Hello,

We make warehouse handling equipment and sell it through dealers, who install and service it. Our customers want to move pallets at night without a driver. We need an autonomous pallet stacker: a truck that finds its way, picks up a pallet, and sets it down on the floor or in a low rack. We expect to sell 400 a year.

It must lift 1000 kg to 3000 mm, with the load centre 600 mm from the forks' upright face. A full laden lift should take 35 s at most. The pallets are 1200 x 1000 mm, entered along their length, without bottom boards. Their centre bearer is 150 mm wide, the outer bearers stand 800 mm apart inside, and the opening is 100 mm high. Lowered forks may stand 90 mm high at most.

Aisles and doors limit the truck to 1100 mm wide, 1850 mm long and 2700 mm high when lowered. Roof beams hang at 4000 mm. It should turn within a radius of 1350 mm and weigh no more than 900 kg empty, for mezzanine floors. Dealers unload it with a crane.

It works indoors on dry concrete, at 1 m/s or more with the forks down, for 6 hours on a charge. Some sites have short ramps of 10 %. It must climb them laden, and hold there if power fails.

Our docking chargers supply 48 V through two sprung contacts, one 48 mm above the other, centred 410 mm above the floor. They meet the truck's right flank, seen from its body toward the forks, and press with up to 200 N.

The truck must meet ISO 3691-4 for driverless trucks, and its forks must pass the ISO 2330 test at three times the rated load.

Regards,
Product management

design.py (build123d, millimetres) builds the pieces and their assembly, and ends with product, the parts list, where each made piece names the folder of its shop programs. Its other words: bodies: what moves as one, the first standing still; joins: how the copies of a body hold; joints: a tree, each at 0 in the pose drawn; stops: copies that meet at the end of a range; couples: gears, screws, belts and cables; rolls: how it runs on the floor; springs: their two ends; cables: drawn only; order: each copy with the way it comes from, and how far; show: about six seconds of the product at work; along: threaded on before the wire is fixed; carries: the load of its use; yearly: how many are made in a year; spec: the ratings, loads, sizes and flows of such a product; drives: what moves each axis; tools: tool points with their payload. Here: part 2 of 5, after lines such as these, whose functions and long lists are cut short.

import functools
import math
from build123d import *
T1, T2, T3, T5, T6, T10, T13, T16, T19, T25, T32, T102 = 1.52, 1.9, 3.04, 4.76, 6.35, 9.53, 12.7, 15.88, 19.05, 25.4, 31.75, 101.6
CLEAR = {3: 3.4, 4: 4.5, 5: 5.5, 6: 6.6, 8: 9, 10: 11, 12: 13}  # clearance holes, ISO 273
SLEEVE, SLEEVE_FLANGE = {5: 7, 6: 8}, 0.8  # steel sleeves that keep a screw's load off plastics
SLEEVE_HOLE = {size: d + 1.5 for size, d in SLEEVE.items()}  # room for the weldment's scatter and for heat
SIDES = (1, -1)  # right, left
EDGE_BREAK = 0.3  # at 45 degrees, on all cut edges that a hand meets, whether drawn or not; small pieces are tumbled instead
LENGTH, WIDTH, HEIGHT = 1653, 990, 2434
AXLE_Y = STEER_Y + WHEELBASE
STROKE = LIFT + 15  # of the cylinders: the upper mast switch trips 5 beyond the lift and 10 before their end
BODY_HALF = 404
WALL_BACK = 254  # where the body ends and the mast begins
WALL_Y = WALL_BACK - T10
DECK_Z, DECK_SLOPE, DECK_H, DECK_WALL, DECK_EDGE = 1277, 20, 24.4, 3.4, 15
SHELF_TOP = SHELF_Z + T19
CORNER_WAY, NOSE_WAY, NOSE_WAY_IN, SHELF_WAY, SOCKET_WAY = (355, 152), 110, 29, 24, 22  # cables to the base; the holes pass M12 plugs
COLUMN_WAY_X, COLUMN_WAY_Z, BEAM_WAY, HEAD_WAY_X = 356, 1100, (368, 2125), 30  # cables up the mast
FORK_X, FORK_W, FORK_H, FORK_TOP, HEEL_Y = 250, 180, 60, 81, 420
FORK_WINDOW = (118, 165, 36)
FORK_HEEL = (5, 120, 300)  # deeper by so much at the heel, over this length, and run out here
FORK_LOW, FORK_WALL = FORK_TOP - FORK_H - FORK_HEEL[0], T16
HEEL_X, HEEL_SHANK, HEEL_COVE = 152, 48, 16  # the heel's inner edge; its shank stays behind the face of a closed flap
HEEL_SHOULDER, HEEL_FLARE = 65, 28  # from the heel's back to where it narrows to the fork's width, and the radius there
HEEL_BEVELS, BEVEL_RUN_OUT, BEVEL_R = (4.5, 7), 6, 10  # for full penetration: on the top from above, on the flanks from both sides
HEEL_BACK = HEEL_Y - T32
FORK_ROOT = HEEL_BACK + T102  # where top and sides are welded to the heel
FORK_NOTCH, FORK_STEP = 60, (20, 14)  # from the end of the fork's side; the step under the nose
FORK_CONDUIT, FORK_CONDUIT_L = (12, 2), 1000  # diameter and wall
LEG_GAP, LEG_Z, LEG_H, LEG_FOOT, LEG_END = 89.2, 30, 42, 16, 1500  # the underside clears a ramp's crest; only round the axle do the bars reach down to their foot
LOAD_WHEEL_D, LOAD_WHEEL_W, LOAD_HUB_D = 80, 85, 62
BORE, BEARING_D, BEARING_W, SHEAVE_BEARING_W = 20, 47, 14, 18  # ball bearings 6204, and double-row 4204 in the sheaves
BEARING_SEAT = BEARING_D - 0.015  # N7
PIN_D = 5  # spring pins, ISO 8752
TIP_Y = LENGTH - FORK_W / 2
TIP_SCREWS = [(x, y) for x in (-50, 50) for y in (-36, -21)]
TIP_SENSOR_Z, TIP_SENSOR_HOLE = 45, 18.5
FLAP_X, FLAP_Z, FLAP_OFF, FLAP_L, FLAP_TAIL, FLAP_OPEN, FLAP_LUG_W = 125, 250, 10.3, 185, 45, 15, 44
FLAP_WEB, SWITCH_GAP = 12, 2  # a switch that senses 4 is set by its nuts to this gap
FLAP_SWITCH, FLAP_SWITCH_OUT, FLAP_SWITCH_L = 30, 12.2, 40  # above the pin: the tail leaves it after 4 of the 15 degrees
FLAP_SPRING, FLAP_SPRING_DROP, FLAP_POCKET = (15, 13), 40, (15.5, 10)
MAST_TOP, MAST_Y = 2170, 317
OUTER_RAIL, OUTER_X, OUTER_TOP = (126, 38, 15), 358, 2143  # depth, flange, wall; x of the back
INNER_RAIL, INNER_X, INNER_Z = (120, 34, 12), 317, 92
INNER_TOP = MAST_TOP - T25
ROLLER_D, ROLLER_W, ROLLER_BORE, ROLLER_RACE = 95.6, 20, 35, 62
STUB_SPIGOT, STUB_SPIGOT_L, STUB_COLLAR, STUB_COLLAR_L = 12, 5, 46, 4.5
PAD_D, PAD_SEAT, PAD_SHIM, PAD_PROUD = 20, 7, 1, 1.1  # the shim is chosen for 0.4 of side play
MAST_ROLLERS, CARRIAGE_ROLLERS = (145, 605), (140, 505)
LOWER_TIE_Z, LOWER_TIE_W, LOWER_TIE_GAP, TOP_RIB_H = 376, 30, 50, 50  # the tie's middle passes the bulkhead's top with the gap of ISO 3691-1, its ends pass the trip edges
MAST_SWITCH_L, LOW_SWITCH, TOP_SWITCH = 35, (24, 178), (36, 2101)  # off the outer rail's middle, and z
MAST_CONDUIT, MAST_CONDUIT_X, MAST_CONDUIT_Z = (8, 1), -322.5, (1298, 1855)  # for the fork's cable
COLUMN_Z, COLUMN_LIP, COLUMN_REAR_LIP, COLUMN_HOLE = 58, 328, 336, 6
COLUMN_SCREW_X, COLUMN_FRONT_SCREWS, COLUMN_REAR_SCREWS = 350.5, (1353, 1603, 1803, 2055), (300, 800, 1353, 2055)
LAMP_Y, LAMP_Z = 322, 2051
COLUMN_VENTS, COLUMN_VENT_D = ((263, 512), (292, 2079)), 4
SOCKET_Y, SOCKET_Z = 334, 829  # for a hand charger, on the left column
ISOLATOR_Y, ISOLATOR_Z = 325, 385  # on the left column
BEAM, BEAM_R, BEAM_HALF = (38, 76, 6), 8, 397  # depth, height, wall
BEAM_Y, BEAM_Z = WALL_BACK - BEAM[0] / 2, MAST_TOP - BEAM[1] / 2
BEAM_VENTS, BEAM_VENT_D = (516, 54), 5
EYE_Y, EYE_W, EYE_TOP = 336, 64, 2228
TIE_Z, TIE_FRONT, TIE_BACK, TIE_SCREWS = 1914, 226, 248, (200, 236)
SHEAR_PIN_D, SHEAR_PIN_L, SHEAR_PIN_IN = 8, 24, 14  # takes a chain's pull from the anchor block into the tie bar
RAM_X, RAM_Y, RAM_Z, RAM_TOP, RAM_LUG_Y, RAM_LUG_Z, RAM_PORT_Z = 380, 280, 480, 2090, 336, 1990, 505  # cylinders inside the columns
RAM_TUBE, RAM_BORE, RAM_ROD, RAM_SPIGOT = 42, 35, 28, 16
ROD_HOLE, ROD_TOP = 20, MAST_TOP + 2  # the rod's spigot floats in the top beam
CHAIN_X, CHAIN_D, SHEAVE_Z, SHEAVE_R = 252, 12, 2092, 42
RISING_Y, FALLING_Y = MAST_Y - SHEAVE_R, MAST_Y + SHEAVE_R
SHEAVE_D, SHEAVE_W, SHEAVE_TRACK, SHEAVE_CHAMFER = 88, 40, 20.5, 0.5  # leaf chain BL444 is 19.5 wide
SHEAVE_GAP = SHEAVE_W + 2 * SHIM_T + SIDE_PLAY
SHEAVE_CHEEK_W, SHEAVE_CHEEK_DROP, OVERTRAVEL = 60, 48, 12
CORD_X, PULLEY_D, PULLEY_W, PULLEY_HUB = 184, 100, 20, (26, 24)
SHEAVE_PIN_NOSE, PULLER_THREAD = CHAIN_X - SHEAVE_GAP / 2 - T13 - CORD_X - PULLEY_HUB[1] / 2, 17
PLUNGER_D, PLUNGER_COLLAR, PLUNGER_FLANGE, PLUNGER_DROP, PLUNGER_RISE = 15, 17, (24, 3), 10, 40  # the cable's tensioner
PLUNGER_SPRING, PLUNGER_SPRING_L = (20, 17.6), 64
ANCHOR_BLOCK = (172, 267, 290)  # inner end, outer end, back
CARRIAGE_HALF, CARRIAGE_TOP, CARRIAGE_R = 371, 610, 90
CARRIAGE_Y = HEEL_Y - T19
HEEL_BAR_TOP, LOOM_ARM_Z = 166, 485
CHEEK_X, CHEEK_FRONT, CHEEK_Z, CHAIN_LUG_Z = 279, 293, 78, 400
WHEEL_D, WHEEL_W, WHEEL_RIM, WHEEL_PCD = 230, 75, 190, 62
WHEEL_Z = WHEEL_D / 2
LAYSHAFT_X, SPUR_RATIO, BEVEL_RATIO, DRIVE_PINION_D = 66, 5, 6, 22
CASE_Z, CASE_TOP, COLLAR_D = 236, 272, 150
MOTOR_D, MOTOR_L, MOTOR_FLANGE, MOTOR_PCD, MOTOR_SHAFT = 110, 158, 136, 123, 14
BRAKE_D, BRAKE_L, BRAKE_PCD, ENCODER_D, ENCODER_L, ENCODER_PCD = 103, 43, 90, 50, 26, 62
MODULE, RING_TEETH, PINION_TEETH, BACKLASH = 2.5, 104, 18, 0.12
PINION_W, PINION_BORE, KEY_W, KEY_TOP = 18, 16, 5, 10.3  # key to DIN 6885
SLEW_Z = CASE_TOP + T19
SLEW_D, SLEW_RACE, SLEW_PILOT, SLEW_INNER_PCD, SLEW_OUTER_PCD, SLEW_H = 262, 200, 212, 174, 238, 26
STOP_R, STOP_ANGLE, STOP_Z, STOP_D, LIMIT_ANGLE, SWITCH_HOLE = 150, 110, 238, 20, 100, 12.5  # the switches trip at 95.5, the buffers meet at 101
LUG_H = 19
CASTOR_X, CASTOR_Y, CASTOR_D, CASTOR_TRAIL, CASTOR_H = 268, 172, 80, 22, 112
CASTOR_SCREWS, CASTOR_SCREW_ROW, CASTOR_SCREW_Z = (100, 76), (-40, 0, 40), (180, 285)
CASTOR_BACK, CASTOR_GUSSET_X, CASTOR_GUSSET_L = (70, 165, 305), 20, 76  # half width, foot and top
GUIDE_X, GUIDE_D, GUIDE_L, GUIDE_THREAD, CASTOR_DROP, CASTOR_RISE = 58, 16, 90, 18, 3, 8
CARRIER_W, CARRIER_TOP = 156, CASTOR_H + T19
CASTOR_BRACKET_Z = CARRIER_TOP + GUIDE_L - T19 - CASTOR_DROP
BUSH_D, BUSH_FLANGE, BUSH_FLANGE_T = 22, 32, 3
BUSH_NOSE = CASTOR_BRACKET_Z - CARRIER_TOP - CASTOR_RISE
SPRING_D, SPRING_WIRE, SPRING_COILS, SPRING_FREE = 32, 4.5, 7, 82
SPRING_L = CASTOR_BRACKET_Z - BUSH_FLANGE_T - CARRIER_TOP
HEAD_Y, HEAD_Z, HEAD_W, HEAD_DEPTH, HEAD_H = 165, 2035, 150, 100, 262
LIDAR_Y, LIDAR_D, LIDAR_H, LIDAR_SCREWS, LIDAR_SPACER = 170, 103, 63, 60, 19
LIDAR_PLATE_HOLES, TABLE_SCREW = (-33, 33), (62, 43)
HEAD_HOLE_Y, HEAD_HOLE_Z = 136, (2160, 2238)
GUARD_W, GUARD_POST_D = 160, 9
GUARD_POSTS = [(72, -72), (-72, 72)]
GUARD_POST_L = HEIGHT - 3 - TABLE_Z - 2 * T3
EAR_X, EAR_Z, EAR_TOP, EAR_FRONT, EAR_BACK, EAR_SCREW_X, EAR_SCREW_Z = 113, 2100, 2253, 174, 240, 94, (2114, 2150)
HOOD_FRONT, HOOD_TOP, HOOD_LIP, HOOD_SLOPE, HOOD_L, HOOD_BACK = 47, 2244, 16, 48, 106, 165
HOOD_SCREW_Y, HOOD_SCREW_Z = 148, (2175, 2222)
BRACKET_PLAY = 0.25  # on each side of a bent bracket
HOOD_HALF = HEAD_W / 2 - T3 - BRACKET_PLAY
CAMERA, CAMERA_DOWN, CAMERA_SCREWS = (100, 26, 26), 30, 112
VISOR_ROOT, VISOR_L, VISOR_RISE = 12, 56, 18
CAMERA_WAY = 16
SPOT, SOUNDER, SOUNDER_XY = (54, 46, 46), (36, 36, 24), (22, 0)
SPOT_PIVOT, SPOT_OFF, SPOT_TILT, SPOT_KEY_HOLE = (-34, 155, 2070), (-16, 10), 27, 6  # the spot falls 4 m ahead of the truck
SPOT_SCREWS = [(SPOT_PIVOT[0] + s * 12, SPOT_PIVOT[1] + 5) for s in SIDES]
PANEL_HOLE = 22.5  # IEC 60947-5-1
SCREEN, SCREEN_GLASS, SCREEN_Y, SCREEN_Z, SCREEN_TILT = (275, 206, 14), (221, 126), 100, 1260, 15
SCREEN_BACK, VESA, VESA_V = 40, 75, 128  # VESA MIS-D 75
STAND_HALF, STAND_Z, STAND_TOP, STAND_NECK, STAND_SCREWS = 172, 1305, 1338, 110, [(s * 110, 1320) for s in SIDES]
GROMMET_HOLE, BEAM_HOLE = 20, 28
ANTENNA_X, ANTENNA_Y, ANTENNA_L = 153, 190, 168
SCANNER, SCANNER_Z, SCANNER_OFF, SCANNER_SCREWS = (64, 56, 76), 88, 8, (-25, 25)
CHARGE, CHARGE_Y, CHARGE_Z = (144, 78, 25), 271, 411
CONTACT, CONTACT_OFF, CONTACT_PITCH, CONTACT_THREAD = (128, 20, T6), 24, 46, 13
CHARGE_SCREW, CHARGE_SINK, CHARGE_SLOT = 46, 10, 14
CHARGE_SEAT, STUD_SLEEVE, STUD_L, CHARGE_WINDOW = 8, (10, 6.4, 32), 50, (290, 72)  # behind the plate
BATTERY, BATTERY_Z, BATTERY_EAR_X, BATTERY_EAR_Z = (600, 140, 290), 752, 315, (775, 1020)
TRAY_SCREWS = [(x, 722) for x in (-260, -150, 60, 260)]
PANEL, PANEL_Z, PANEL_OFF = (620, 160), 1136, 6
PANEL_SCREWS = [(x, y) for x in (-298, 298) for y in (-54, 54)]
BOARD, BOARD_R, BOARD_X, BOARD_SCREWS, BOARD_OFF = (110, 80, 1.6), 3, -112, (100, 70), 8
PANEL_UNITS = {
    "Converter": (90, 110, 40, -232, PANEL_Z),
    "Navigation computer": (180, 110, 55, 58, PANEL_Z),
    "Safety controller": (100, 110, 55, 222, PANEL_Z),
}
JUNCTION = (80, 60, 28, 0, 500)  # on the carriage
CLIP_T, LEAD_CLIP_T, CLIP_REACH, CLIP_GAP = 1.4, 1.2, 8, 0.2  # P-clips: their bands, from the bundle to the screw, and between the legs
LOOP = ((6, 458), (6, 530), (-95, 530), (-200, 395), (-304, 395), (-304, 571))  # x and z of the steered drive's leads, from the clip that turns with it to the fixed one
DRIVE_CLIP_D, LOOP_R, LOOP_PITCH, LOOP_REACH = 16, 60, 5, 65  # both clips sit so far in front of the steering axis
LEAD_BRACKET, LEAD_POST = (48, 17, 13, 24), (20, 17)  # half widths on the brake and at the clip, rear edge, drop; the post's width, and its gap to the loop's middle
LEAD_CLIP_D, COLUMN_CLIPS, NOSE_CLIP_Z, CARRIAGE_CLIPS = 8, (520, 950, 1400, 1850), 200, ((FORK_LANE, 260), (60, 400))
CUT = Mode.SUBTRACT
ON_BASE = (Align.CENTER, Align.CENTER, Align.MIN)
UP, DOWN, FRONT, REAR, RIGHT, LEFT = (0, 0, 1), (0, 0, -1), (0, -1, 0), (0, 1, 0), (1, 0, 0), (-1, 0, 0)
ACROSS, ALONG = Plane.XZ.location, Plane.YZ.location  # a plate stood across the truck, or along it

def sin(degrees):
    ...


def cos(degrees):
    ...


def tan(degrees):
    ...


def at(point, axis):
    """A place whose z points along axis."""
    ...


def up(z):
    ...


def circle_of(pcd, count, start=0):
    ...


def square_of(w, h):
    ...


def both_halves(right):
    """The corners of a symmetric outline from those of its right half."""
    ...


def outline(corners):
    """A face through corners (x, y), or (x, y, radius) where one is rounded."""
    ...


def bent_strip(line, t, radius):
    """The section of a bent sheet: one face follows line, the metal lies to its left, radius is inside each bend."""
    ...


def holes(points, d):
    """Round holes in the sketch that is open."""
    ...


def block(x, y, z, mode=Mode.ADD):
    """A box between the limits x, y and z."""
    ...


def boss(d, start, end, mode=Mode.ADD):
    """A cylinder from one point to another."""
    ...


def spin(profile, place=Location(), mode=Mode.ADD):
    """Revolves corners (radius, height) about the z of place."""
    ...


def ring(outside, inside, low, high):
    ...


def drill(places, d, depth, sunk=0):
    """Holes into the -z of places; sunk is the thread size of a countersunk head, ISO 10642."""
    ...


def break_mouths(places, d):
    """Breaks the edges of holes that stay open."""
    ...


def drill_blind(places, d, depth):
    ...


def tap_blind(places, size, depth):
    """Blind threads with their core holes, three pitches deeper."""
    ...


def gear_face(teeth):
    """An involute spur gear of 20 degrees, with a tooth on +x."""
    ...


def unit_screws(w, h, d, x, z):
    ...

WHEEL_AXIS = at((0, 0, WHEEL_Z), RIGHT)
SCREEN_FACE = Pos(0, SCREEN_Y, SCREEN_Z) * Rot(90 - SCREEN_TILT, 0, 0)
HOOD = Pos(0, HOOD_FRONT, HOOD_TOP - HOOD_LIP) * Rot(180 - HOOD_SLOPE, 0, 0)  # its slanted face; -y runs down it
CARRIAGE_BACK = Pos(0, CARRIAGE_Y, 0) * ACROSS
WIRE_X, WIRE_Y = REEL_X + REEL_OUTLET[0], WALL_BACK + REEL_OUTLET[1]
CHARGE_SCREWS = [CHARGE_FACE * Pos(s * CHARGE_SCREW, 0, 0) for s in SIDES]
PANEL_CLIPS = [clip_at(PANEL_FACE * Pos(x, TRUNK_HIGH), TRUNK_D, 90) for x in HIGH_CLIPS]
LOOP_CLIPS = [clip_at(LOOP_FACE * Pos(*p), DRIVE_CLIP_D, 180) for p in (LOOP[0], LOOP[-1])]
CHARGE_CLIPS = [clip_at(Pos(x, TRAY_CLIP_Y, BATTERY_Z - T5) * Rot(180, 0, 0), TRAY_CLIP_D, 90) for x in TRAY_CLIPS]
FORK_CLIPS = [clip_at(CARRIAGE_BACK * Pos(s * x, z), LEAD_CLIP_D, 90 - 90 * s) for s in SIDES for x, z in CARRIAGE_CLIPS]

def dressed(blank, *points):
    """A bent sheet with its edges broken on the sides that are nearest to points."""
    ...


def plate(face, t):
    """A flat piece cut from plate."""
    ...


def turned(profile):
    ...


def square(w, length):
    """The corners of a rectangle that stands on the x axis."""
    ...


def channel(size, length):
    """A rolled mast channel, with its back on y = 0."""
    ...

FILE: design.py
def make_outer_rail():
    with BuildPart() as rail:
        add(channel(OUTER_RAIL, OUTER_TOP - LEG_Z))
        heights = sorted({*COLUMN_FRONT_SCREWS, *COLUMN_REAR_SCREWS})
        tap_blind([at((s * OUTER_RAIL[0] / 2, OUTER_X - COLUMN_SCREW_X, z - LEG_Z), (s, 0, 0)) for s in SIDES for z in heights], 5, 11)
        for off, z, size in ((RAM_LUG_Y - MAST_Y, RAM_LUG_Z, 8), (*LOW_SWITCH, 12), (*TOP_SWITCH, 12)):  # beside the pads' track; one serves each hand
            drill([at((s * off, 0, z - LEG_Z), FRONT) for s in SIDES], size, OUTER_RAIL[2])
        tap_blind([at((0, 0, z - LEG_Z), FRONT) for z in COLUMN_CLIPS], 4, 8.5)
    return rail.part


def make_inner_rail():
    with BuildPart() as rail:
        add(channel(INNER_RAIL, INNER_TOP - INNER_Z))
        drill_blind([at((0, 0, z - INNER_Z), FRONT) for z in MAST_ROLLERS], STUB_SPIGOT, STUB_SPIGOT_L + 0.5)  # blind: the carriage's pads run on the other side
        drill([at((0, 0, SHEAVE_Z - INNER_Z), FRONT)], BORE + 2, INNER_RAIL[2])  # for the reamer and a drift, above the pads' travel
    return rail.part


def make_head_beam():
    """A box tube along x; the head's cables run inside it."""
    depth, height, wall = BEAM
    with BuildPart() as beam:
        with BuildSketch(Plane.YZ):
            RectangleRounded(depth, height, BEAM_R)
            RectangleRounded(depth - 2 * wall, height - 2 * wall, BEAM_R - wall, mode=CUT)
        extrude(amount=BEAM_HALF - T3, both=True)
        drill([at((s * EAR_SCREW_X, -depth / 2, z - BEAM_Z), FRONT) for s in SIDES for z in EAR_SCREW_Z], 6, wall)
        drill([at((s * BEAM_WAY[0], depth / 2, BEAM_WAY[1] - BEAM_Z), REAR) for s in SIDES], 42, wall)
        drill([at((s * HEAD_WAY_X, -depth / 2, 0), FRONT) for s in SIDES], BEAM_HOLE, wall)
        drill([at((x, -depth / 2, z), FRONT) for x, z in square_of(*BEAM_VENTS)], BEAM_VENT_D, wall)
    return beam.part


def make_beam_cap():
    with BuildSketch() as face:
        RectangleRounded(BEAM[0], BEAM[1], BEAM_R)
    return plate(face.sketch, T3)


def make_tie_bar():
    with BuildPart() as bar:
        foot = OUTER_X - OUTER_RAIL[1] + 2
        extrude(outline(both_halves([(OUTER_X, TIE_FRONT, 10), (OUTER_X, WALL_BACK), (foot, WALL_BACK), (foot - 12, TIE_BACK)])), T32)
        drill([at((s * x, TIE_BACK, T32 / 2), REAR) for s in SIDES for x in TIE_SCREWS], 10, TIE_BACK - TIE_FRONT)
        break_mouths([at((s * x, TIE_FRONT, T32 / 2), FRONT) for s in SIDES for x in TIE_SCREWS], 10)
        drill_blind([at((s * CHAIN_X, TIE_BACK, T32 / 2), REAR) for s in SIDES], SHEAR_PIN_D, SHEAR_PIN_IN + 0.5)
    return bar.part


def make_anchor_block():
    """Holds a chain's fixed end; screwed on once the inner mast is in."""
    inner, outer, back = ANCHOR_BLOCK
    with BuildPart() as anchor:
        with BuildSketch():
            add(outline([(inner, TIE_BACK), (outer, TIE_BACK), (outer, back, 4), (inner, back, 4)]))
            holes([(CHAIN_X, RISING_Y)], CLEAR[12])
            holes([(CORD_X, RISING_Y)], 12)
        extrude(amount=T32 / 2, both=True)
        drill([at((x, back, 0), REAR) for x in TIE_SCREWS], CLEAR[10], back - TIE_BACK)
        drill_blind([at((CHAIN_X, TIE_BACK, 0), FRONT)], SHEAR_PIN_D, SHEAR_PIN_L - SHEAR_PIN_IN + 0.5)
    return anchor.part


def make_column_cap():
    return plate(outline(square(BODY_HALF - 3 - OUTER_X, EYE_W + 4)), T25)


def make_lifting_eye():
    height = EYE_TOP - OUTER_TOP
    with BuildSketch() as face:
        with Locations((0, height - EYE_W / 2)):
            Circle(EYE_W / 2)
        Rectangle(EYE_W, height - EYE_W / 2, align=(Align.CENTER, Align.MIN))
        with Locations((0, height - EYE_W / 2 - 5)):
            SlotOverall(44, 34, rotation=90, mode=CUT)
    return plate(face.sketch, T13)


def make_cylinder_foot():
    """About the cylinder's axis."""
    with BuildSketch() as face:
        add(outline([(OUTER_X - RAM_X, WALL_BACK - RAM_Y), (RAM_TUBE / 2, WALL_BACK - RAM_Y), (RAM_TUBE / 2, RAM_Y - WALL_BACK), (OUTER_X - RAM_X, RAM_Y - WALL_BACK)]))
        holes([(0, 0)], RAM_SPIGOT)
    return plate(face.sketch, T25)


def make_charge_post():
    """Takes the charging plate's rear screw."""
    reach = BODY_HALF - CHARGE_SEAT - OUTER_X
    with BuildPart() as post:
        extrude(outline(square(30, reach)), T19 / 2, both=True)
        tap_blind([at((0, reach, 0), REAR)], 6, 10)
    return post.part


def make_right_column_cover():
    return dressed(column_blank(1), (WIDTH, MAST_Y, TIE_Z))


def make_left_column_cover():
    return dressed(column_blank(-1), (-WIDTH, MAST_Y, TIE_Z))


def column_blank(side):
    """The right cover has the charging plate's window, the left one holes for isolator and socket."""
    front, back = WALL_BACK - T2, WALL_BACK + OUTER_RAIL[0] + T2
    with BuildPart() as cover:
        extrude(Pos(0, 0, COLUMN_Z) * bent_strip([(COLUMN_LIP, front), (BODY_HALF, front), (BODY_HALF, back), (COLUMN_REAR_LIP, back)], T2, 2), MAST_TOP - COLUMN_Z)
        for low, high in ((0, DECK_Z + 1), (MAST_TOP - BEAM[1] - 1, MAST_TOP)):  # the front lip ends at the deck and at the head beam
            block((0, WIDTH), (0, WALL_BACK + 2.5), (low, high), CUT)
        block((0, OUTER_X + 6), (0, WALL_BACK), (TIE_Z - 6, TIE_Z + T32 + 6), CUT)
        drill([at((COLUMN_SCREW_X, front, z), FRONT) for z in COLUMN_FRONT_SCREWS] + [at((COLUMN_SCREW_X, back, z), REAR) for z in COLUMN_REAR_SCREWS], COLUMN_HOLE, T2)
        drill([at((BODY_HALF, LAMP_Y, LAMP_Z), RIGHT)], PANEL_HOLE, T2)
        drill([at((BODY_HALF, y, z), RIGHT) for y, z in COLUMN_VENTS], COLUMN_VENT_D, T2)
        if side > 0:  # one window, under the insulator, keeps the sheet away from both lugs
            drill(CHARGE_SCREWS[:1], SLEEVE_HOLE[6], T2)
            block((OUTER_X, WIDTH), (0, CHARGE_WINDOW[0]), [CHARGE_Z + s * CHARGE_WINDOW[1] / 2 for s in SIDES], CUT)
        else:
            drill([at((BODY_HALF, y, z), RIGHT) for y, z in ((ISOLATOR_Y, ISOLATOR_Z), (SOCKET_Y, SOCKET_Z))], PANEL_HOLE, T2)
    return cover.part if side > 0 else mirror(cover.part, Plane.YZ)


def make_top_beam():
    front, back = MAST_Y - INNER_RAIL[0] / 2, MAST_Y + INNER_RAIL[0] / 2
    arm = RAM_Y + 20
    with BuildPart() as beam:
        extrude(outline(both_halves([(RAM_X + 20, front, 6), (RAM_X + 20, arm, 6), (RAM_X - 20, arm, 14), (INNER_X, back), (CHAIN_X - 40, back, 20), (CHAIN_X - 110, back - 40, 40)])), T25)
        drill([Pos(s * RAM_X, RAM_Y, T25) for s in SIDES], ROD_HOLE, T25)
    return beam.part


def make_top_rib():
    """Keeps the top beam from sagging under the sheaves, which would bow the rails."""
    return plate(outline(square(2 * (INNER_X - INNER_RAIL[1]), TOP_RIB_H)), T6)


def make_mast_conduit():
    d, wall = MAST_CONDUIT
    return turned(ring(d, d - 2 * wall, 0, MAST_CONDUIT_Z[1] - MAST_CONDUIT_Z[0]))


def make_lower_tie():
    """Bows back from the rails' front flanges, away from the bulkhead and in front of the chains."""
    end, root, front = INNER_X - INNER_RAIL[1], MAST_Y - INNER_RAIL[0] / 2, WALL_BACK + LOWER_TIE_GAP
    back, heel = front + LOWER_TIE_W, root + INNER_RAIL[2] + 2
    return plate(outline(both_halves([(end - 13 - (front - root), front, 10), (end - 13, root), (end, root), (end, heel), (end - (back - heel), back, 20)])), T25)


def make_sheave_cheek():
    """The lock pin's hole goes right through, so that the pin can be driven out."""
    half = SHEAVE_CHEEK_W / 2
    with BuildPart() as cheek:
        with BuildSketch():
            add(outline(both_halves([(half, -SHEAVE_CHEEK_DROP, 16), (half, INNER_TOP - SHEAVE_Z)])))
            holes([(0, 0)], BORE)
        extrude(amount=T13)
        drill([at((half, 0, T13 / 2), RIGHT)], PIN_D, SHEAVE_CHEEK_W)
    return cheek.part


def make_sheave_pin():
    """The thread in its nose takes a puller, and on the left the cable's pulley."""
    with BuildPart() as pin:
        Cylinder(BORE / 2 - 0.005, SHEAVE_PIN_NOSE + SHEAVE_GAP + 2 * T13, align=ON_BASE)
        chamfer(pin.edges().filter_by(GeomType.CIRCLE), 1)
        drill([at((BORE / 2, 0, SHEAVE_PIN_NOSE + T13 / 2), RIGHT)], PIN_D, BORE)
        tap_blind([at((0, 0, 0), DOWN)], 10, PULLER_THREAD)
    return pin.part


def make_chain_sheave():
    """With a track for the leaf chain."""
    rim, seat, half, land = SHEAVE_D / 2, BEARING_SEAT / 2, SHEAVE_W / 2, SHEAVE_W / 2 - SHEAVE_BEARING_W
    with BuildPart() as sheave:
        bore = [(seat + 0.5, half), (seat, half - 0.5), (seat, land), (seat - 3, land)]
        spin([(rim, -half), (rim, half), *bore, *[(r, -z) for r, z in bore[::-1]]])
        spin(ring(2 * SHEAVE_D, 2 * SHEAVE_R - CHAIN_D, -SHEAVE_TRACK / 2, SHEAVE_TRACK / 2), mode=CUT)
        chamfer(sheave.edges().filter_by(GeomType.CIRCLE).group_by(SortBy.RADIUS)[-1], SHEAVE_CHAMFER)
    return sheave.part


def make_roller_stub():
    """Its spigot locates it on the rail or cheek that lies on z = 0, and its collar is fillet welded all round."""
    spigot, seat, top = STUB_SPIGOT / 2 - 0.05, ROLLER_BORE / 2 + 0.01, STUB_COLLAR_L + ROLLER_W
    with BuildPart() as stub:
        spin([(0, -STUB_SPIGOT_L), (spigot - 1, -STUB_SPIGOT_L), (spigot, 1 - STUB_SPIGOT_L), (spigot, 0), (STUB_COLLAR / 2, 0), (STUB_COLLAR / 2, STUB_COLLAR_L), (seat, STUB_COLLAR_L), (seat, top - 1), (seat - 1, top),
              (PAD_D / 2 + 0.5, top), (PAD_D / 2, top - 0.5), (PAD_D / 2, top - PAD_SEAT), (0, top - PAD_SEAT)])
    return stub.part


def make_side_pad():
    """Takes the side thrust on the rail's web, which shuts it into its stub."""
    with BuildPart() as pad:
        Cylinder(PAD_D / 2 + 0.04, PAD_SEAT - PAD_SHIM + PAD_PROUD, align=ON_BASE)
        chamfer(pad.edges().filter_by(GeomType.CIRCLE), 0.6)
    return pad.part


# Carriage and forks

def make_heel_bar():
    """Ties both heels together under the plate, flush with its face."""
    return plate(outline(both_halves([(HEEL_X, FORK_LOW), (HEEL_X, HEEL_BAR_TOP)])), T32)


def heel_blank():
    """A heel seen from the fork's tip; it arches over the leg."""
    half = FORK_W / 2 - FORK_WALL
    arch = [(FORK_X - half, FORK_LOW), (FORK_X - half, FORK_TOP - T6, 5), (FORK_X + half, FORK_TOP - T6, 5), (FORK_X + half, FORK_LOW)]
    return outline([(HEEL_X, FORK_LOW), *arch, (CARRIAGE_HALF, FORK_LOW, 10), (CARRIAGE_HALF, HEEL_BAR_TOP), (HEEL_X, HEEL_BAR_TOP)])


def inner_bevel():
    """The mouth of the bevels inside a heel's flanks, which run out under its top."""
    flank = HEEL_BEVELS[1]
    half = FORK_W / 2 - FORK_WALL + flank
    return Pos(FORK_X, 0) * outline(both_halves([(half, 0), (half, FORK_TOP - T6 - BEVEL_RUN_OUT, BEVEL_R)]))


def make_right_fork_heel():
    """One piece with the root of its fork: coves take the bending round the corner, and the welds lie clear of it."""
    face, shoulder_y, half, (top, flank) = HEEL_BACK + HEEL_SHANK, HEEL_BACK + HEEL_SHOULDER, FORK_W / 2, HEEL_BEVELS
    side = [(HEEL_BACK, 0), (FORK_ROOT, 0), (FORK_ROOT, FORK_TOP - top), (FORK_ROOT - top, FORK_TOP), (face, FORK_TOP, HEEL_COVE), (face, HEEL_BAR_TOP), (HEEL_BACK, HEEL_BAR_TOP)]
    above = [(FORK_W, HEEL_BACK), (FORK_W, shoulder_y), (half, shoulder_y, HEEL_FLARE), (half, FORK_ROOT - flank), (half - flank, FORK_ROOT)]
    root = Pos(0, FORK_ROOT, 0) * ACROSS
    with BuildPart() as heel:
        extrude(root * heel_blank(), T102)
        extrude(ALONG * outline(side), WIDTH, both=True, mode=Mode.INTERSECT)
        extrude(Pos(FORK_X, 0, 0) * outline(both_halves(above)), HEEL_BAR_TOP, mode=Mode.INTERSECT)
        extrude(root * inner_bevel(), flank, taper=45, mode=CUT)
    return heel.part


def make_left_fork_heel():
    return mirror(make_right_fork_heel(), Plane.YZ)


def make_carriage_plate():
    with BuildPart() as back:
        with BuildSketch():
            add(outline(both_halves([(CARRIAGE_HALF, HEEL_BAR_TOP), (CARRIAGE_HALF, CARRIAGE_TOP, CARRIAGE_R)])))
            holes([(s * FLAP_X, FLAP_Z + FLAP_SWITCH) for s in SIDES], SWITCH_HOLE)
            holes(unit_screws(*JUNCTION), 5)
        extrude(amount=T19)
        drill_blind([at((s * FLAP_X, FLAP_Z - FLAP_SPRING_DROP, 0), DOWN) for s in SIDES], *FLAP_POCKET)
        tap_blind([up(T19) * CARRIAGE_BACK.inverse() * p for p in FORK_CLIPS], 4, 8.5)
    return back.part


def make_carriage_cheek():
    """Its top stays under the sheave's cheek when the cylinders end, and meets it only if the carriage is thrown up."""
    top = SHEAVE_Z - SHEAVE_CHEEK_DROP - STROKE - OVERTRAVEL
    with BuildSketch() as face:
        add(outline([(CHEEK_FRONT, CHEEK_Z, 20), (HEEL_BACK, CHEEK_Z), (HEEL_BACK, HEEL_BAR_TOP), (CARRIAGE_Y, HEEL_BAR_TOP), (CARRIAGE_Y, top), (CHEEK_FRONT, top, 12)]))
        holes([(MAST_Y, z) for z in CARRIAGE_ROLLERS], STUB_SPIGOT)
    return plate(face.sketch, T13)


def make_chain_lug():
    """About the chain's axis."""
    reach, back = CHEEK_X - T13 - CHAIN_X, CARRIAGE_Y - FALLING_Y
    with BuildSketch() as face:
        add(outline([(-20, -20, 12), (reach, -20), (reach, back), (-40, back)]))
        holes([(0, 0)], CLEAR[12])
    return plate(face.sketch, T19)


def carriage_arm(y, d, t):
    """Stands out from the plate's back, about its hole of size d at y."""
    with BuildSketch() as face:
        add(outline(both_halves([(d / 2 + 7, -d / 2 - 8, 6), (30, CARRIAGE_Y - y)])))
        holes([(0, 0)], d)
    return plate(face.sketch, t)


def make_wire_arm():
    """Holds the end of the height encoder's wire."""
    return carriage_arm(WIRE_Y, CLEAR[6], T6)

def make_loom_arm():
    """Guides the plunger and seats its spring."""
    return carriage_arm(FALLING_Y, PLUNGER_D, T13)


def make_cable_plunger():
    """Its spring keeps the fork's cable taut while the chains stretch and wear; the gland on its top and its collar end the travel."""
    flange, t = PLUNGER_FLANGE
    stem, bore, collar, top = PLUNGER_D / 2 - 0.1, 10.5 / 2, t + PLUNGER_SPRING_L - PLUNGER_RISE, t + PLUNGER_SPRING_L + T13 + PLUNGER_DROP
    return turned([(bore, 0), (flange / 2 - 0.5, 0), (flange / 2, 0.5), (flange / 2, t), (PLUNGER_COLLAR / 2, t), (PLUNGER_COLLAR / 2, collar), (stem, collar), (stem, top - 0.5), (stem - 0.5, top), (6, top), (6, top - 11), (bore, top - 11)])


def make_fork_conduit():
    """Keeps the tip sensor's lead from sagging between fork and leg."""
    d, wall = FORK_CONDUIT
    return turned(ring(d, d - 2 * wall, 0, FORK_CONDUIT_L))


def make_fork_top():
    with BuildPart() as top:
        add(fork_top_blank())
        rims = [wire for face in top.faces().filter_by(Plane.XY) for wire in face.wires().sort_by(SortBy.LENGTH)[-2:]]  # outline and window
        chamfer([edge for wire in rims for edge in wire.edges()], EDGE_BREAK)
    return top.part


def fork_top_blank():
    """About the middle of its round nose."""
    with BuildPart() as top:
        with BuildSketch():
            Circle(FORK_W / 2)
            Rectangle(FORK_W, TIP_Y - FORK_ROOT, align=(Align.CENTER, Align.MAX))
            with Locations((0, AXLE_Y - TIP_Y)):
                RectangleRounded(*FORK_WINDOW, mode=CUT)
        extrude(amount=T6)
        drill([Pos(x, y, T6) for x, y in TIP_SCREWS], CLEAR[5], T6, sunk=5)
    return top.part


def make_fork_side():
    """Deeper at the heel, so that the fork bears three times its rating without a set, ISO 2330."""
    length, height = TIP_Y - FORK_ROOT, FORK_H - T6
    (drop, heel, run_out), (back, step) = FORK_HEEL, FORK_STEP
    with BuildSketch() as face:
        add(outline([(0, -drop), (heel, -drop), (run_out, 0), (length, 0, 10), (length, height - step), (length - back, height - step, 3), (length - back, height), (0, height)]))
        with Locations((length - FORK_NOTCH, 0)):
            RectangleRounded(18, 24, 6, mode=CUT)
    return plate(face.sketch, FORK_WALL)


def make_tip_bracket():
    """Closes the fork under its nose and carries the tip's sensor; the underside of the fork's top is z = 0."""
    with BuildPart() as bracket:
        extrude(ALONG * bent_strip([(0, T6 + 5 - FORK_H), (0, 0), (-46, 0)], T6, 9), FORK_W / 2 - FORK_WALL - 8, both=True)
        drill([Pos(x, y) for x, y in TIP_SCREWS], 5, T6)
        drill([at((0, 0, TIP_SENSOR_Z - FORK_TOP + T6), REAR)], TIP_SENSOR_HOLE, T6)
    return bracket.part


def make_flap_lug():
    """About the flap's pin."""
    with BuildPart() as lug:
        block((-FLAP_LUG_W / 2, FLAP_LUG_W / 2), (-FLAP_OFF, 6.5), (-T19 / 2, T19 / 2))
        drill([at((FLAP_LUG_W / 2, 0, 0), RIGHT)], PIN_D, FLAP_LUG_W)
    return lug.part


def make_pallet_flap():
    """Hangs along -z from its pin, down past the forks' top; its tail covers the switch, and the slant of its cheeks there is its stop."""
    half, back, rest = FLAP_LUG_W / 2 + 0.6 + T2, FLAP_WEB + T2, FLAP_OFF - 0.05
    with BuildPart() as flap:
        extrude(Pos(0, 0, -FLAP_L) * bent_strip([(half, -rest), (half, back), (-half, back), (-half, -rest)], T2, 2), FLAP_L + FLAP_TAIL)
        knee = rest * tan(FLAP_OPEN / 2)
        extrude(ALONG * outline([(-rest, knee), (-rest + (FLAP_TAIL - knee) * tan(FLAP_OPEN), FLAP_TAIL), (-rest, FLAP_TAIL)]), 2 * half, both=True, mode=CUT)
        drill([at((half, 0, 0), RIGHT)], PIN_D + 0.3, 2 * half)
    return flap.part


# Steering and castors

def make_ring_gear():
    with BuildSketch() as face:
        add(gear_face(RING_TEETH))
        holes([(0, 0)], COLLAR_D)
        holes(circle_of(SLEW_INNER_PCD, 8, 22.5), CLEAR[8])
    return plate(face.sketch, T19)


def make_steering_pinion():
    with BuildSketch() as face:
        add(gear_face(PINION_TEETH))
        holes([(0, 0)], PINION_BORE)
        Rectangle(KEY_TOP, KEY_W, align=(Align.MIN, Align.CENTER), mode=CUT)
    return plate(face.sketch, PINION_W)


def make_lead_bracket():
    """Lies on the brake under its two front screws, and takes the loop's pull off the drive's terminals."""
    half, neck, rear, drop = LEAD_BRACKET
    with BuildPart() as bracket:
        extrude(ALONG * bent_strip([(-rear, T5), (-LOOP_REACH, T5), (-LOOP_REACH, -drop)], T5, 5), half, both=True)
        extrude(outline(both_halves([(neck, -2 * LOOP_REACH), (neck, 15 - LOOP_REACH), (half, -32, 6), (half, -rear, 4)])), 2 * drop, both=True, mode=Mode.INTERSECT)
        drill([up(T5)], ENCODER_D + 6, T5)
        drill([Pos(x, y, T5) for x, y in circle_of(BRAKE_PCD, 3, 90)[1:]], CLEAR[5], T5)
        drill([ENCODER.inverse() * LOOP_CLIPS[0]], 5, T5)
    return bracket.part


def make_lead_post():
    """Stands on the shelf; only its head reaches behind the loop, which hangs free under it."""
    (width, gap), (x, z) = LEAD_POST, LOOP[-1]
    with BuildSketch() as face:
        add(outline([(x - gap - width, SHELF_TOP), (x - gap, SHELF_TOP), (x - gap, z - width / 2, 4), (x + DRIVE_CLIP_D / 2, z - width / 2, 4), (x + DRIVE_CLIP_D / 2, z + width / 2, 4), (x - gap - width, z + width / 2, 10)]))
        holes([(LOOP_CLIPS[1].position.X, z)], 5)
    return plate(face.sketch, T6)


def make_castor_carrier():
    with BuildSketch() as face:
        RectangleRounded(CARRIER_W, 100, 12)
        holes(square_of(*CASTOR_SCREWS), 8)
        holes([(s * GUIDE_X, 0) for s in SIDES], 12)
    return plate(face.sketch, T19)


def make_castor_bracket():
    with BuildSketch() as face:
        add(outline(both_halves([(CARRIER_W / 2 + 4, -24, 14), (CARRIER_W / 2 + 4, 24, 14), (CASTOR_BACK[0], WALL_Y - T13 - CASTOR_Y)])))
        holes([(s * GUIDE_X, 0) for s in SIDES], BUSH_D)
    return plate(face.sketch, T19)


def make_castor_back():
    """Its two rows of screws take the castor's moment into the bulkhead."""
    half, foot, top = CASTOR_BACK
    with BuildSketch() as face:
        add(outline(both_halves([(half, foot, 8), (half, top, 8)])))
        holes([(x, z) for x in CASTOR_SCREW_ROW for z in CASTOR_SCREW_Z], 10)
    return plate(face.sketch, T13)


def make_castor_gusset():
    height = CASTOR_BACK[2] - CASTOR_BRACKET_Z - T19 - 6
    return plate(outline([(0, 0), (0, height), (-10, height), (-CASTOR_GUSSET_L, 10), (-CASTOR_GUSSET_L, 0)]), T10)


def make_guide_bush():
    """Greased, and guides over its whole length; its flange seats the spring, and its nose ends the castor's travel."""
    seat, bore, nose = BUSH_D / 2 + 0.025, GUIDE_D / 2 + 0.15, BUSH_D / 2 - 0.5
    with BuildPart() as bush:
        spin([(bore, 0.5 - BUSH_NOSE), (bore + 0.5, -BUSH_NOSE), (nose - 0.5, -BUSH_NOSE), (nose, 0.5 - BUSH_NOSE), (nose, -BUSH_FLANGE_T), (BUSH_FLANGE / 2, -BUSH_FLANGE_T), (BUSH_FLANGE / 2, 0), (seat, 0), (seat, T19 - 1), (seat - 0.5, T19), (bore + 0.5, T19), (bore, T19 - 0.5)])
    return bush.part


def make_castor_spring():
    with BuildPart() as spring:
        spin(ring(SPRING_D, SPRING_D - 2 * SPRING_WIRE, 0, SPRING_L))
    return spring.part


# Sensor head

def make_head_side():
    with BuildSketch() as face:
        add(outline(square(HEAD_DEPTH, HEAD_H)))
        holes([(HOOD_SCREW_Y - HEAD_Y, z - HEAD_Z) for z in HOOD_SCREW_Z], CLEAR[5])
        holes([(HEAD_HOLE_Y - HEAD_Y, z - HEAD_Z) for z in HEAD_HOLE_Z], CLEAR[3])
        holes([(SPOT_PIVOT[1] - HEAD_Y, SPOT_PIVOT[2] - HEAD_Z)], SPOT_KEY_HOLE)  # for the key that sets the spot
    return plate(face.sketch, T3)


def make_head_floor():
    with BuildSketch() as face:
        Rectangle(HEAD_W - 2 * T3, HEAD_DEPTH)
        holes([(SOUNDER_XY[0], SOUNDER_XY[1] + s * 12) for s in SIDES] + [(x, y - HEAD_Y) for x, y in SPOT_SCREWS], CLEAR[4])
    return plate(face.sketch, T3)


def make_spot_bracket():
    """The lamp tilts between its cheeks, and two screws clamp it there."""
    half, rise = SPOT[0] / 2 + T3 + BRACKET_PLAY, SPOT_PIVOT[2] - HEAD_Z - T3
    with BuildPart() as bracket:
        extrude(ACROSS * bent_strip([(-half, rise + 9), (-half, 0), (half, 0), (half, rise + 9)], T3, 3), 14, both=True)
        drill([at((s * half, 0, rise), (s, 0, 0)) for s in SIDES], CLEAR[5], T3)
        drill([Pos(x - SPOT_PIVOT[0], y - SPOT_PIVOT[1], T3) for x, y in SPOT_SCREWS], CLEAR[4], T3)
    return bracket.part


def make_right_head_ear():
    """Ties the head's frame to the beam."""
    side, face = HEAD_W / 2, WALL_BACK - BEAM[0]
    with BuildPart() as ear:
        extrude(Pos(0, 0, EAR_Z) * bent_strip([(EAR_X - T3, EAR_BACK), (EAR_X - T3, face), (side, face), (side, EAR_FRONT)], T3, 3), EAR_TOP - EAR_Z)
        block((EAR_X - 2 * T3 - 4, WIDTH), (face - 10, EAR_BACK), (EAR_Z, MAST_TOP + 2), CUT)
        drill([at((EAR_SCREW_X, face, z), REAR) for z in EAR_SCREW_Z], CLEAR[6], T3)
    return ear.part


def make_left_head_ear():
    return mirror(make_right_head_ear(), Plane.YZ)


def make_lidar_table():
    with BuildSketch() as face:
        RectangleRounded(GUARD_W, GUARD_W, 3)
        holes(GUARD_POSTS, CLEAR[5])
        holes(square_of(LIDAR_SCREWS, LIDAR_SCREWS), CLEAR[4])
        holes([(0, 0)], GROMMET_HOLE)
        holes([TABLE_SCREW], 4)
    return plate(face.sketch, T3)


def make_lidar_plate():
    half = 55
    with BuildPart() as seat:
        extrude(ACROSS * bent_strip([(half, -12), (half, T2), (-half, T2), (-half, -12)], T2, 2), half, both=True)
        drill([Pos(x, y, T2) for x, y in square_of(LIDAR_SCREWS, LIDAR_SCREWS)], CLEAR[4], T2)
        drill([Pos(0, 0, T2)], 24, T2)
        drill([at((s * half, y, -8), (s, 0, 0)) for s in SIDES for y in LIDAR_PLATE_HOLES], CLEAR[3], T2)
    return seat.part


def make_guard_post():
    with BuildPart() as post:
        Cylinder(GUARD_POST_D / 2, GUARD_POST_L, align=ON_BASE)
        tap_blind([Pos(0, 0, GUARD_POST_L), Rot(180, 0, 0)], 5, 10)
    return post.part


def make_lidar_guard():
    with BuildSketch() as face:
        RectangleRounded(GUARD_W, GUARD_W, 3)
        holes(GUARD_POSTS, CLEAR[5])
    return plate(face.sketch, T3)


def make_camera_hood():
    """About the top edge of its slanted face, which lies on z = 0 and runs down -y; its cheeks reach back into the head's frame."""
    half, inside, knee = HOOD_HALF, HOOD.inverse(), T3 + 4
    low = HOOD * Pos(0, -HOOD_L, -knee)
    back = [(inside * Pos(0, y, z)).position for y, z in ((HOOD_FRONT + (HOOD_LIP * tan(HOOD_SLOPE)), HOOD_TOP), (HOOD_BACK, HOOD_TOP), (HOOD_BACK, low.position.Z))]
    with BuildPart() as hood:
        extrude(ACROSS * bent_strip([(half, -HEAD_W), (half, 0), (-half, 0), (-half, -HEAD_W)], T3, 3), HOOD_L + HEAD_W, both=True)
        extrude(ALONG * outline([(0, 1), *[(p.Y, p.Z) for p in back], (-HOOD_L, -knee), (-HOOD_L, 1)]), HEAD_W, both=True, mode=Mode.INTERSECT)
        drill([inside * at((s * half, HOOD_SCREW_Y, z), (s, 0, 0)) for s in SIDES for z in HOOD_SCREW_Z], CLEAR[5], T3)
        drill([Pos(s * CAMERA_SCREWS / 2, -CAMERA_DOWN) for s in SIDES], CLEAR[4], T3)
        drill([Pos(0, -CAMERA_DOWN)], CAMERA_WAY, T3)
    return hood.part


def make_camera_visor():
    """Lies under the camera, on the hood's slanted face."""
    with BuildPart() as visor:
        tip = (VISOR_L * sin(VISOR_RISE) - VISOR_ROOT, VISOR_L * cos(VISOR_RISE))
        extrude(ALONG * bent_strip([(-CAMERA_DOWN - 14, 0), (-VISOR_ROOT, 0), tip], T1, 2), CAMERA_SCREWS / 2 + 7, both=True)
        drill([Pos(s * CAMERA_SCREWS / 2, -CAMERA_DOWN, T1) for s in SIDES], CLEAR[4], T1)
        drill([Pos(0, -CAMERA_DOWN, T1)], CAMERA_WAY, T1)
    return visor.part


def make_hood_lid():
    front = HOOD_FRONT - T2 - 0.3
    with BuildPart() as lid:
        extrude(ALONG * bent_strip([(HOOD_BACK - 25, HOOD_TOP + T2), (front, HOOD_TOP + T2), (front, HOOD_TOP - HOOD_LIP)], T2, 2), HOOD_HALF, both=True)
    return lid.part


# Brackets and trays

def make_screen_stand():
    """Screwed to the bulkhead above the deck; carries the screen and both antennas."""
    foot, top = ((SCREEN_FACE * Pos(0, v, -SCREEN_BACK)).position for v in (0, VESA_V + VESA / 2 + 12))
    knee = foot.Y + (STAND_Z - foot.Z) * tan(SCREEN_TILT)
    with BuildPart() as stand:
        extrude(ALONG * bent_strip([(top.Y, top.Z), (knee, STAND_Z), (WALL_Y, STAND_Z), (WALL_Y, STAND_TOP)], T3, 3), STAND_HALF, both=True)
        for side in SIDES:
            block((side * STAND_NECK / 2, side * WIDTH), (0, knee + 12), (0, HEIGHT), CUT)
            block((side * STAND_NECK / 2, side * WIDTH), (0, WALL_Y - 12), (STAND_Z + T3 + 4, HEIGHT), CUT)
        drill([at((x, WALL_Y, z), REAR) for x, z in STAND_SCREWS], CLEAR[5], T3)
        drill([SCREEN_FACE * Pos(x, VESA_V + v, -SCREEN_BACK) for x, v in square_of(VESA, VESA)], CLEAR[4], T3)
        drill([SCREEN_FACE * Pos(0, VESA_V - 25, -SCREEN_BACK), Pos(0, ANTENNA_Y, STAND_Z + T3)], GROMMET_HOLE, T3)
        drill([Pos(s * ANTENNA_X, ANTENNA_Y, STAND_Z + T3) for s in SIDES], CLEAR[6], T3)
    return stand.part


def make_scanner_bracket():
    """Its back lies on z = 0, and y is upright."""
    half, height = SCANNER[0] / 2 + T3 + BRACKET_PLAY, SCANNER[2]
    with BuildPart() as bracket:
        extrude(ACROSS * bent_strip([(-half, 52), (-half, 0), (half, 0), (half, 52)], T3, 3), height / 2, both=True)
        drill([Pos(0, v, T3) for v in SCANNER_SCREWS], CLEAR[6], T3)
        drill([Pos(0, 0, T3)], SOCKET_WAY, T3)
        drill([at((s * half, 0, SCANNER_OFF + SCANNER[1] / 2), (s, 0, 0)) for s in SIDES], CLEAR[6], T3)
    return bracket.part


def make_battery_tray():
    """Open to the front, so that the battery slides straight out."""
    with BuildPart() as tray:
        extrude(ALONG * bent_strip([(WALL_Y, BATTERY_Z - 46), (WALL_Y, BATTERY_Z), (WALL_Y - BATTERY[1], BATTERY_Z)], T5, 5), BATTERY[0] / 2 - 20, both=True)
        drill([at((x, WALL_Y, z), REAR) for x, z in TRAY_SCREWS], CLEAR[8], T5)
        drill(CHARGE_CLIPS, 5, T5)
    return tray.part


def make_electronics_panel():
    with BuildSketch() as face:
        RectangleRounded(*PANEL, 6)
        holes(PANEL_SCREWS, CLEAR[6])
        holes([(x, z - PANEL_Z) for unit in PANEL_UNITS.values() for x, z in unit_screws(*unit)] + [(p.position.X, p.position.Z - PANEL_Z) for p in PANEL_CLIPS], 5)
        holes([(BOARD_X + x, y) for x, y in square_of(*BOARD_SCREWS)], 3)
    return plate(face.sketch, T6)


def make_io_board():
    """Reads the fork's switches, and drives the lamps, the sounder and the lowering valve."""
    with BuildSketch() as face:
        RectangleRounded(BOARD[0], BOARD[1], BOARD_R)
        holes(square_of(*BOARD_SCREWS), 3.2)
    return plate(face.sketch, BOARD[2])


def contact_screws():
    return [(u, s * CONTACT_OFF) for s in SIDES for u in (-CONTACT_PITCH, CONTACT_PITCH)]


def make_charge_insulator():
    length, width, height = CHARGE
    with BuildPart() as insulator:
        with BuildSketch():
            RectangleRounded(length, width, 6)
        extrude(amount=height)
        with BuildSketch(Plane.XY.offset(height)):
            with Locations(*[(0, s * CONTACT_OFF) for s in SIDES]):
                RectangleRounded(CONTACT[0] + 0.6, CONTACT[1] + 0.6, 4)
        extrude(amount=1 - CONTACT[2], mode=CUT)
        with BuildSketch(Plane.XY.offset(height)):
            SlotCenterToCenter(2 * CHARGE_SCREW, CHARGE_SLOT)
        extrude(amount=-CHARGE_SINK, mode=CUT)
        with BuildSketch():
            with Locations(*[(s * CHARGE_SCREW, 0) for s in SIDES]):
                Circle(SLEEVE_HOLE[6] / 2)
            with Locations(*[(0, s * CONTACT_OFF) for s in SIDES]):
                Circle(STUD_SLEEVE[0] / 2 + 0.1)
        extrude(amount=height, mode=CUT)
        tap_blind([Pos(x, y, height + 1 - CONTACT[2]) for x, y in contact_screws()], 5, CONTACT_THREAD)
    return insulator.part


def make_charge_contact():
    with BuildPart() as contact:
        with BuildSketch():
            RectangleRounded(CONTACT[0], CONTACT[1], 4)
        extrude(amount=CONTACT[2])
        drill([Pos(s * CONTACT_PITCH, 0, CONTACT[2]) for s in SIDES], CLEAR[5], CONTACT[2], sunk=5)
        drill([Pos(0, 0, CONTACT[2])], CLEAR[6], CONTACT[2], sunk=6)
    return contact.part


# Standard parts

def socket_head(size, length, head, key, key_depth):
    """A screw whose shank points to -z, from the corners of its head."""
    r, top = size / 2, head[-1][1]
    with BuildPart() as screw:
        spin([(0, -length), (r - 0.1 * size, -length), (r, 0.1 * size - length), *head, (0, top)])
        with BuildSketch(Plane.XY.offset(top)):
            RegularPolygon(key / 2, 6, major_radius=False)
        extrude(amount=-key_depth, mode=CUT)
    return screw.part


@functools.cache
def make_cap_screw(size, length):
    """ISO 4762."""
    d, key = {3: (5.5, 2.5), 4: (7, 3), 5: (8.5, 4), 6: (10, 5), 8: (13, 6), 10: (16, 8)}[size]
    return socket_head(size, length, [(size / 2, 0), (d / 2, 0), (d / 2, 0.9 * size), (d / 2 - 0.1 * size, size)], key, 0.55 * size)


@functools.cache
def make_button_screw(size, length):
    """ISO 7380."""
    d, h, key = {4: (7.6, 2.2, 2.5), 5: (9.5, 2.75, 3), 6: (10.5, 3.3, 4), 8: (14, 4.4, 5)}[size]
    return socket_head(size, length, [(size / 2, 0), (d / 2, 0), (d / 2, 0.2 * h), (0.42 * d, 0.65 * h), (0.28 * d, h)], key, 0.6 * h)


@functools.cache
def make_sunk_screw(size, length):
    """ISO 10642."""
    return socket_head(size, length, [(size / 2, -0.62 * size), (1.12 * size, 0)], {5: 3, 6: 4, 8: 5, 10: 6}[size], 0.4 * size)


@functools.cache
def make_nut(size, flats, height):
    with BuildSketch() as face:
        RegularPolygon(flats / 2, 6, major_radius=False)
        holes([(0, 0)], size)
    return plate(face.sketch, height)


@functools.cache
def make_sleeve(outside, inside, length):
    """Washers, shims, spacers, spring pins and plain bearing rings."""
    return turned(ring(outside, inside, 0, length))


def make_limiter(size, length):
    """A flanged sleeve for a screw through plastics; its flange lies on z = 0."""
    bore, r = size / 2 + 0.15, SLEEVE[size] / 2
    return turned([(bore, -length), (r, -length), (r, 0), (r + 2.5, 0), (r + 2.5, SLEEVE_FLANGE), (bore, SLEEVE_FLANGE)])


def make_inner_race(bore, race, width):
    """A bearing's inner ring, with its balls or rollers as one ridge."""
    return turned([(bore / 2, 0), (race / 2 - 0.1, 0), (race / 2 - 0.1, 0.3 * width), (race / 2 + 0.2 * width, 0.5 * width), (race / 2 - 0.1, 0.7 * width), (race / 2 - 0.1, width), (bore / 2, width)])


def make_outer_race(outside, race, width, edge=0.5):
    groove = [(race / 2, width), (race / 2, 0.7 * width), (race / 2 + 0.2 * width + 0.1, 0.5 * width), (race / 2, 0.3 * width), (race / 2, 0)]
    return turned([(outside / 2 - edge, 0), (outside / 2, edge), (outside / 2, width - edge), (outside / 2 - edge, width), *groove])


def make_guide_screw():
    """Shoulder screw, ISO 7379; its shoulder seats on z = 0."""
    with BuildPart() as screw:
        spin([(0, -GUIDE_THREAD), (6, -GUIDE_THREAD), (6, 0), (GUIDE_D / 2, 0), (GUIDE_D / 2, GUIDE_L), (12, GUIDE_L), (12, GUIDE_L + 11), (0, GUIDE_L + 11)])
        with BuildSketch(Plane.XY.offset(GUIDE_L + 11)):
            RegularPolygon(4, 6, major_radius=False)
        extrude(amount=-6, mode=CUT)
    return screw.part


@functools.cache
def make_clip(d, t=CLIP_T, width=12, hole=5.3):
    """A P-clip; the bundle runs along y, and the screw is at +x."""
    r, bend, screw = (d + t) / 2, 1 + t / 2, d / 2 + CLIP_REACH
    middle, upper, end = r + t / 2, 1.5 * t + CLIP_GAP, screw + width / 2
    fall = math.degrees(math.asin((middle - upper - bend) / (r + bend)))
    knee = (r + bend) * cos(fall)
    with BuildPart() as clip:
        with BuildLine(Plane.XZ) as path:
            Line((end, t / 2), (0, t / 2))
            CenterArc((0, middle), r, -90, -270 - fall)
            CenterArc((knee, upper + bend), bend, 180 - fall, 90 + fall)
            Line((knee, upper), (end, upper))
        with BuildSketch(Plane(origin=(end, 0, t / 2), x_dir=REAR, z_dir=LEFT)):
            Rectangle(width, t)
        sweep(path=path.line)
        with Locations((screw, 0)):
            Cylinder(hole / 2, 10, mode=CUT)
        fillet(clip.edges().filter_by(Axis.Z).group_by(Axis.X)[-1], 0.4 * width)
    return clip.part


def make_split_pin():
    """ISO 1234, opened; its eye stands on z = 0, and its legs run down through a stud of 12."""
    d, short, eye_w, eye_h, extra, stud, spread = 2.8, 20, 5.6, 6.4, 3.2, 12, 60
    gap = 0.01 * d
    r, h = (eye_w - d) / 2 + gap, eye_h - eye_w / 2
    r_foot = (h * h + gap * gap - r * r) / (2 * (r - gap))
    x, z = (r_foot + gap) * r / (r_foot + r), r_foot * h / (r_foot + r)
    with BuildPart() as pin:
        for side, length in ((1, short + extra), (-1, short)):
            with BuildSketch() as section:  # half-round wire, the flat inside
                Circle(d / 2)
                with Locations((side * (gap - d), 0)):
                    Rectangle(2 * d, 2 * d, mode=CUT)
            bent, tail = (side * (gap + d - d * cos(spread)), -stud - d * sin(spread)), length - stud - d * math.radians(spread)
            with BuildLine(Plane.XZ) as leg:
                Line((side * gap, 0), (side * gap, -stud))
                TangentArc((side * gap, -stud), bent, tangent=(0, -1))
                Line(bent, (bent[0] + side * tail * sin(spread), bent[1] - tail * cos(spread)))
            sweep(section.sketch, path=leg.line)
        with BuildLine(Plane.XZ) as loop:
            foot = TangentArc((-gap, 0), (-x, z), tangent=(0, 1))
            eye = TangentArc((-x, z), (x, z), tangent=foot % 1)
            TangentArc((x, z), (gap, 0), tangent=eye % 1)
        sweep(section.sketch, path=loop.line)
    return pin.part


def make_standoff():
    with BuildPart() as standoff:
        add(make_nut(3, 5.5, BOARD_OFF))
        boss(3, (0, 0, -4), (0, 0, 2))
    return standoff.part


# Wheels

def make_load_wheel_hub():
    half, seat = LOAD_WHEEL_W / 2, LOAD_WHEEL_W / 2 - BEARING_W
    end = [(LOAD_HUB_D / 2, half), (BEARING_SEAT / 2 + 0.5, half), (BEARING_SEAT / 2, half - 0.5), (BEARING_SEAT / 2, seat), (BEARING_D / 2 - 3, seat)]
    return turned(end + [(r, -z) for r, z in end[::-1]])


def make_tyre(outside, inside, width, edge):
    with BuildPart() as tyre:
        spin(ring(outside, inside, -width / 2, width / 2))
        fillet(tyre.edges().filter_by(GeomType.CIRCLE).group_by(SortBy.RADIUS)[-1], edge)
    return tyre.part


def make_drive_wheel_centre():
    half, rim = WHEEL_W / 2, WHEEL_RIM / 2
    with BuildPart() as centre:
        spin([(rim, -half), (rim, half), (rim - 8, half), (rim - 10, -6), (rim - 20, -14), (20, -14), (20, -26), (rim - 14, -26), (rim - 8, -half)])
        drill([Pos(x, y, -14) for x, y in circle_of(WHEEL_PCD, 5)], CLEAR[10], 12)
    return centre.part


def make_castor_plate():
    with BuildPart() as top:
        with BuildSketch(Plane.XY.offset(CASTOR_H)):
            RectangleRounded(120, 96, 10)
            holes(square_of(*CASTOR_SCREWS), CLEAR[8])
        extrude(amount=-5)
        spin([(0, CASTOR_H - 5), (36, CASTOR_H - 5), (36, CASTOR_H - 13), (10, CASTOR_H - 13), (10, CASTOR_H - 20), (17, CASTOR_H - 20), (17, CASTOR_H - 24), (0, CASTOR_H - 24)])  # race and king pin
    return top.part


def make_castor_fork():
    axle = (0, -CASTOR_TRAIL, CASTOR_D / 2)
    with BuildPart() as fork:
        spin([(10.05, CASTOR_H - 13.05), (38, CASTOR_H - 13.05), (38, CASTOR_H - 29), (0, CASTOR_H - 29), (0, CASTOR_H - 24.5), (17.5, CASTOR_H - 24.5), (17.5, CASTOR_H - 19.95), (10.05, CASTOR_H - 19.95)])
        extrude(ALONG * outline([(-34, CASTOR_H - 28), (-CASTOR_TRAIL - 16, 22, 12), (-CASTOR_TRAIL + 18, 22, 12), (30, CASTOR_H - 28)]), 6, both=True)
        boss(15.1, Vector(axle) + (-7, 0, 0), Vector(axle) + (7, 0, 0), CUT)
    return fork.part


def make_castor_wheels():
    """Both wheels on their axle, along z."""
    side = [(7.5, 6.2), (18, 6.2), (20, 8), (CASTOR_D / 2 - 4, 8), (CASTOR_D / 2, 12), (CASTOR_D / 2, 33), (CASTOR_D / 2 - 4, 37), (26, 37), (24, 33), (0, 33)]
    return turned(side + [(r, -z) for r, z in side[::-1]])


# The drive's gearbox, about the point on the floor under the steering axis

WHEEL_BEARINGS, LAY_BEARINGS = (12, 82), (194, 224)  # taper roller bearings 30206 along the wheel shaft, 30203 up the layshaft
TAPER_30206, TAPER_30203 = (30, 62, 17), (17, 40, 13)
SPUR_Z, SPUR_W = 241, 16
PINION_HUB_D, MOTOR_SHOULDER = 20, 2  # the input pinion's hub, and the shaft's shoulder under the motor's flange
PINION_PRESS, PINION_HUB_PLAY = 0.015, 0.1  # tight under the teeth; the hub slips on first, and finds the flat
CROWN_X = LAYSHAFT_X - DRIVE_PINION_D / 2
CROWN_R = DRIVE_PINION_D * BEVEL_RATIO / 2
LAYSHAFT = Pos(LAYSHAFT_X, 0, 0)


def make_gearbox_case():
    with BuildPart() as case:
        with BuildSketch(Plane.XY.offset(CASE_Z)):
            Circle(SLEW_RACE / 2 - 3)
            with Locations((LAYSHAFT_X, 0)):
                Circle(62)
        extrude(amount=CASE_TOP - CASE_Z)
        spin(ring(COLLAR_D - 0.05, MOTOR_FLANGE + 0.1, CASE_TOP, SLEW_Z + 18))  # centres motor, ring gear and slewing bearing
        block((-10, 10), (90, STOP_R + 10), (STOP_Z + 1, STOP_Z + LUG_H))  # passes under the limit switches and meets the stops
        spin([(0, 4), (39, 4), (41, 40), (CROWN_R + 9, 40), (CROWN_R + 9, 84), (44, 100), (0, 100)], WHEEL_AXIS)
        extrude(ALONG * Pos(0, 0, 40) * outline(both_halves([(52, WHEEL_Z + 40), (36, WHEEL_Z + 90), (50, CASE_Z + 1)])), 52)
        spin([(0, 4), (23.5, 4), (23.5, 11), (27, 11), (27, 12), (31, 12), (31, 45), (CROWN_R + 3, 45), (CROWN_R + 3, 80), (31, 80), (31, 100), (0, 100)], WHEEL_AXIS, CUT)
        spin([(0, WHEEL_Z + 40), (20, WHEEL_Z + 40), (20, SPUR_Z - 1), (57, SPUR_Z - 1), (57, SPUR_Z + SPUR_W + 1), (0, SPUR_Z + SPUR_W + 1)], LAYSHAFT, CUT)
        boss(DRIVE_PINION_D + 6, (0, 0, SPUR_Z - 1), (0, 0, CASE_TOP), CUT)
        drill([Pos(x, y, CASE_TOP) for x, y in circle_of(SLEW_INNER_PCD, 8, 22.5)], 8, 13)
        drill([Pos(x, y, CASE_TOP) for x, y in circle_of(MOTOR_PCD, 4, 45)], 6, 12)
    return case.part
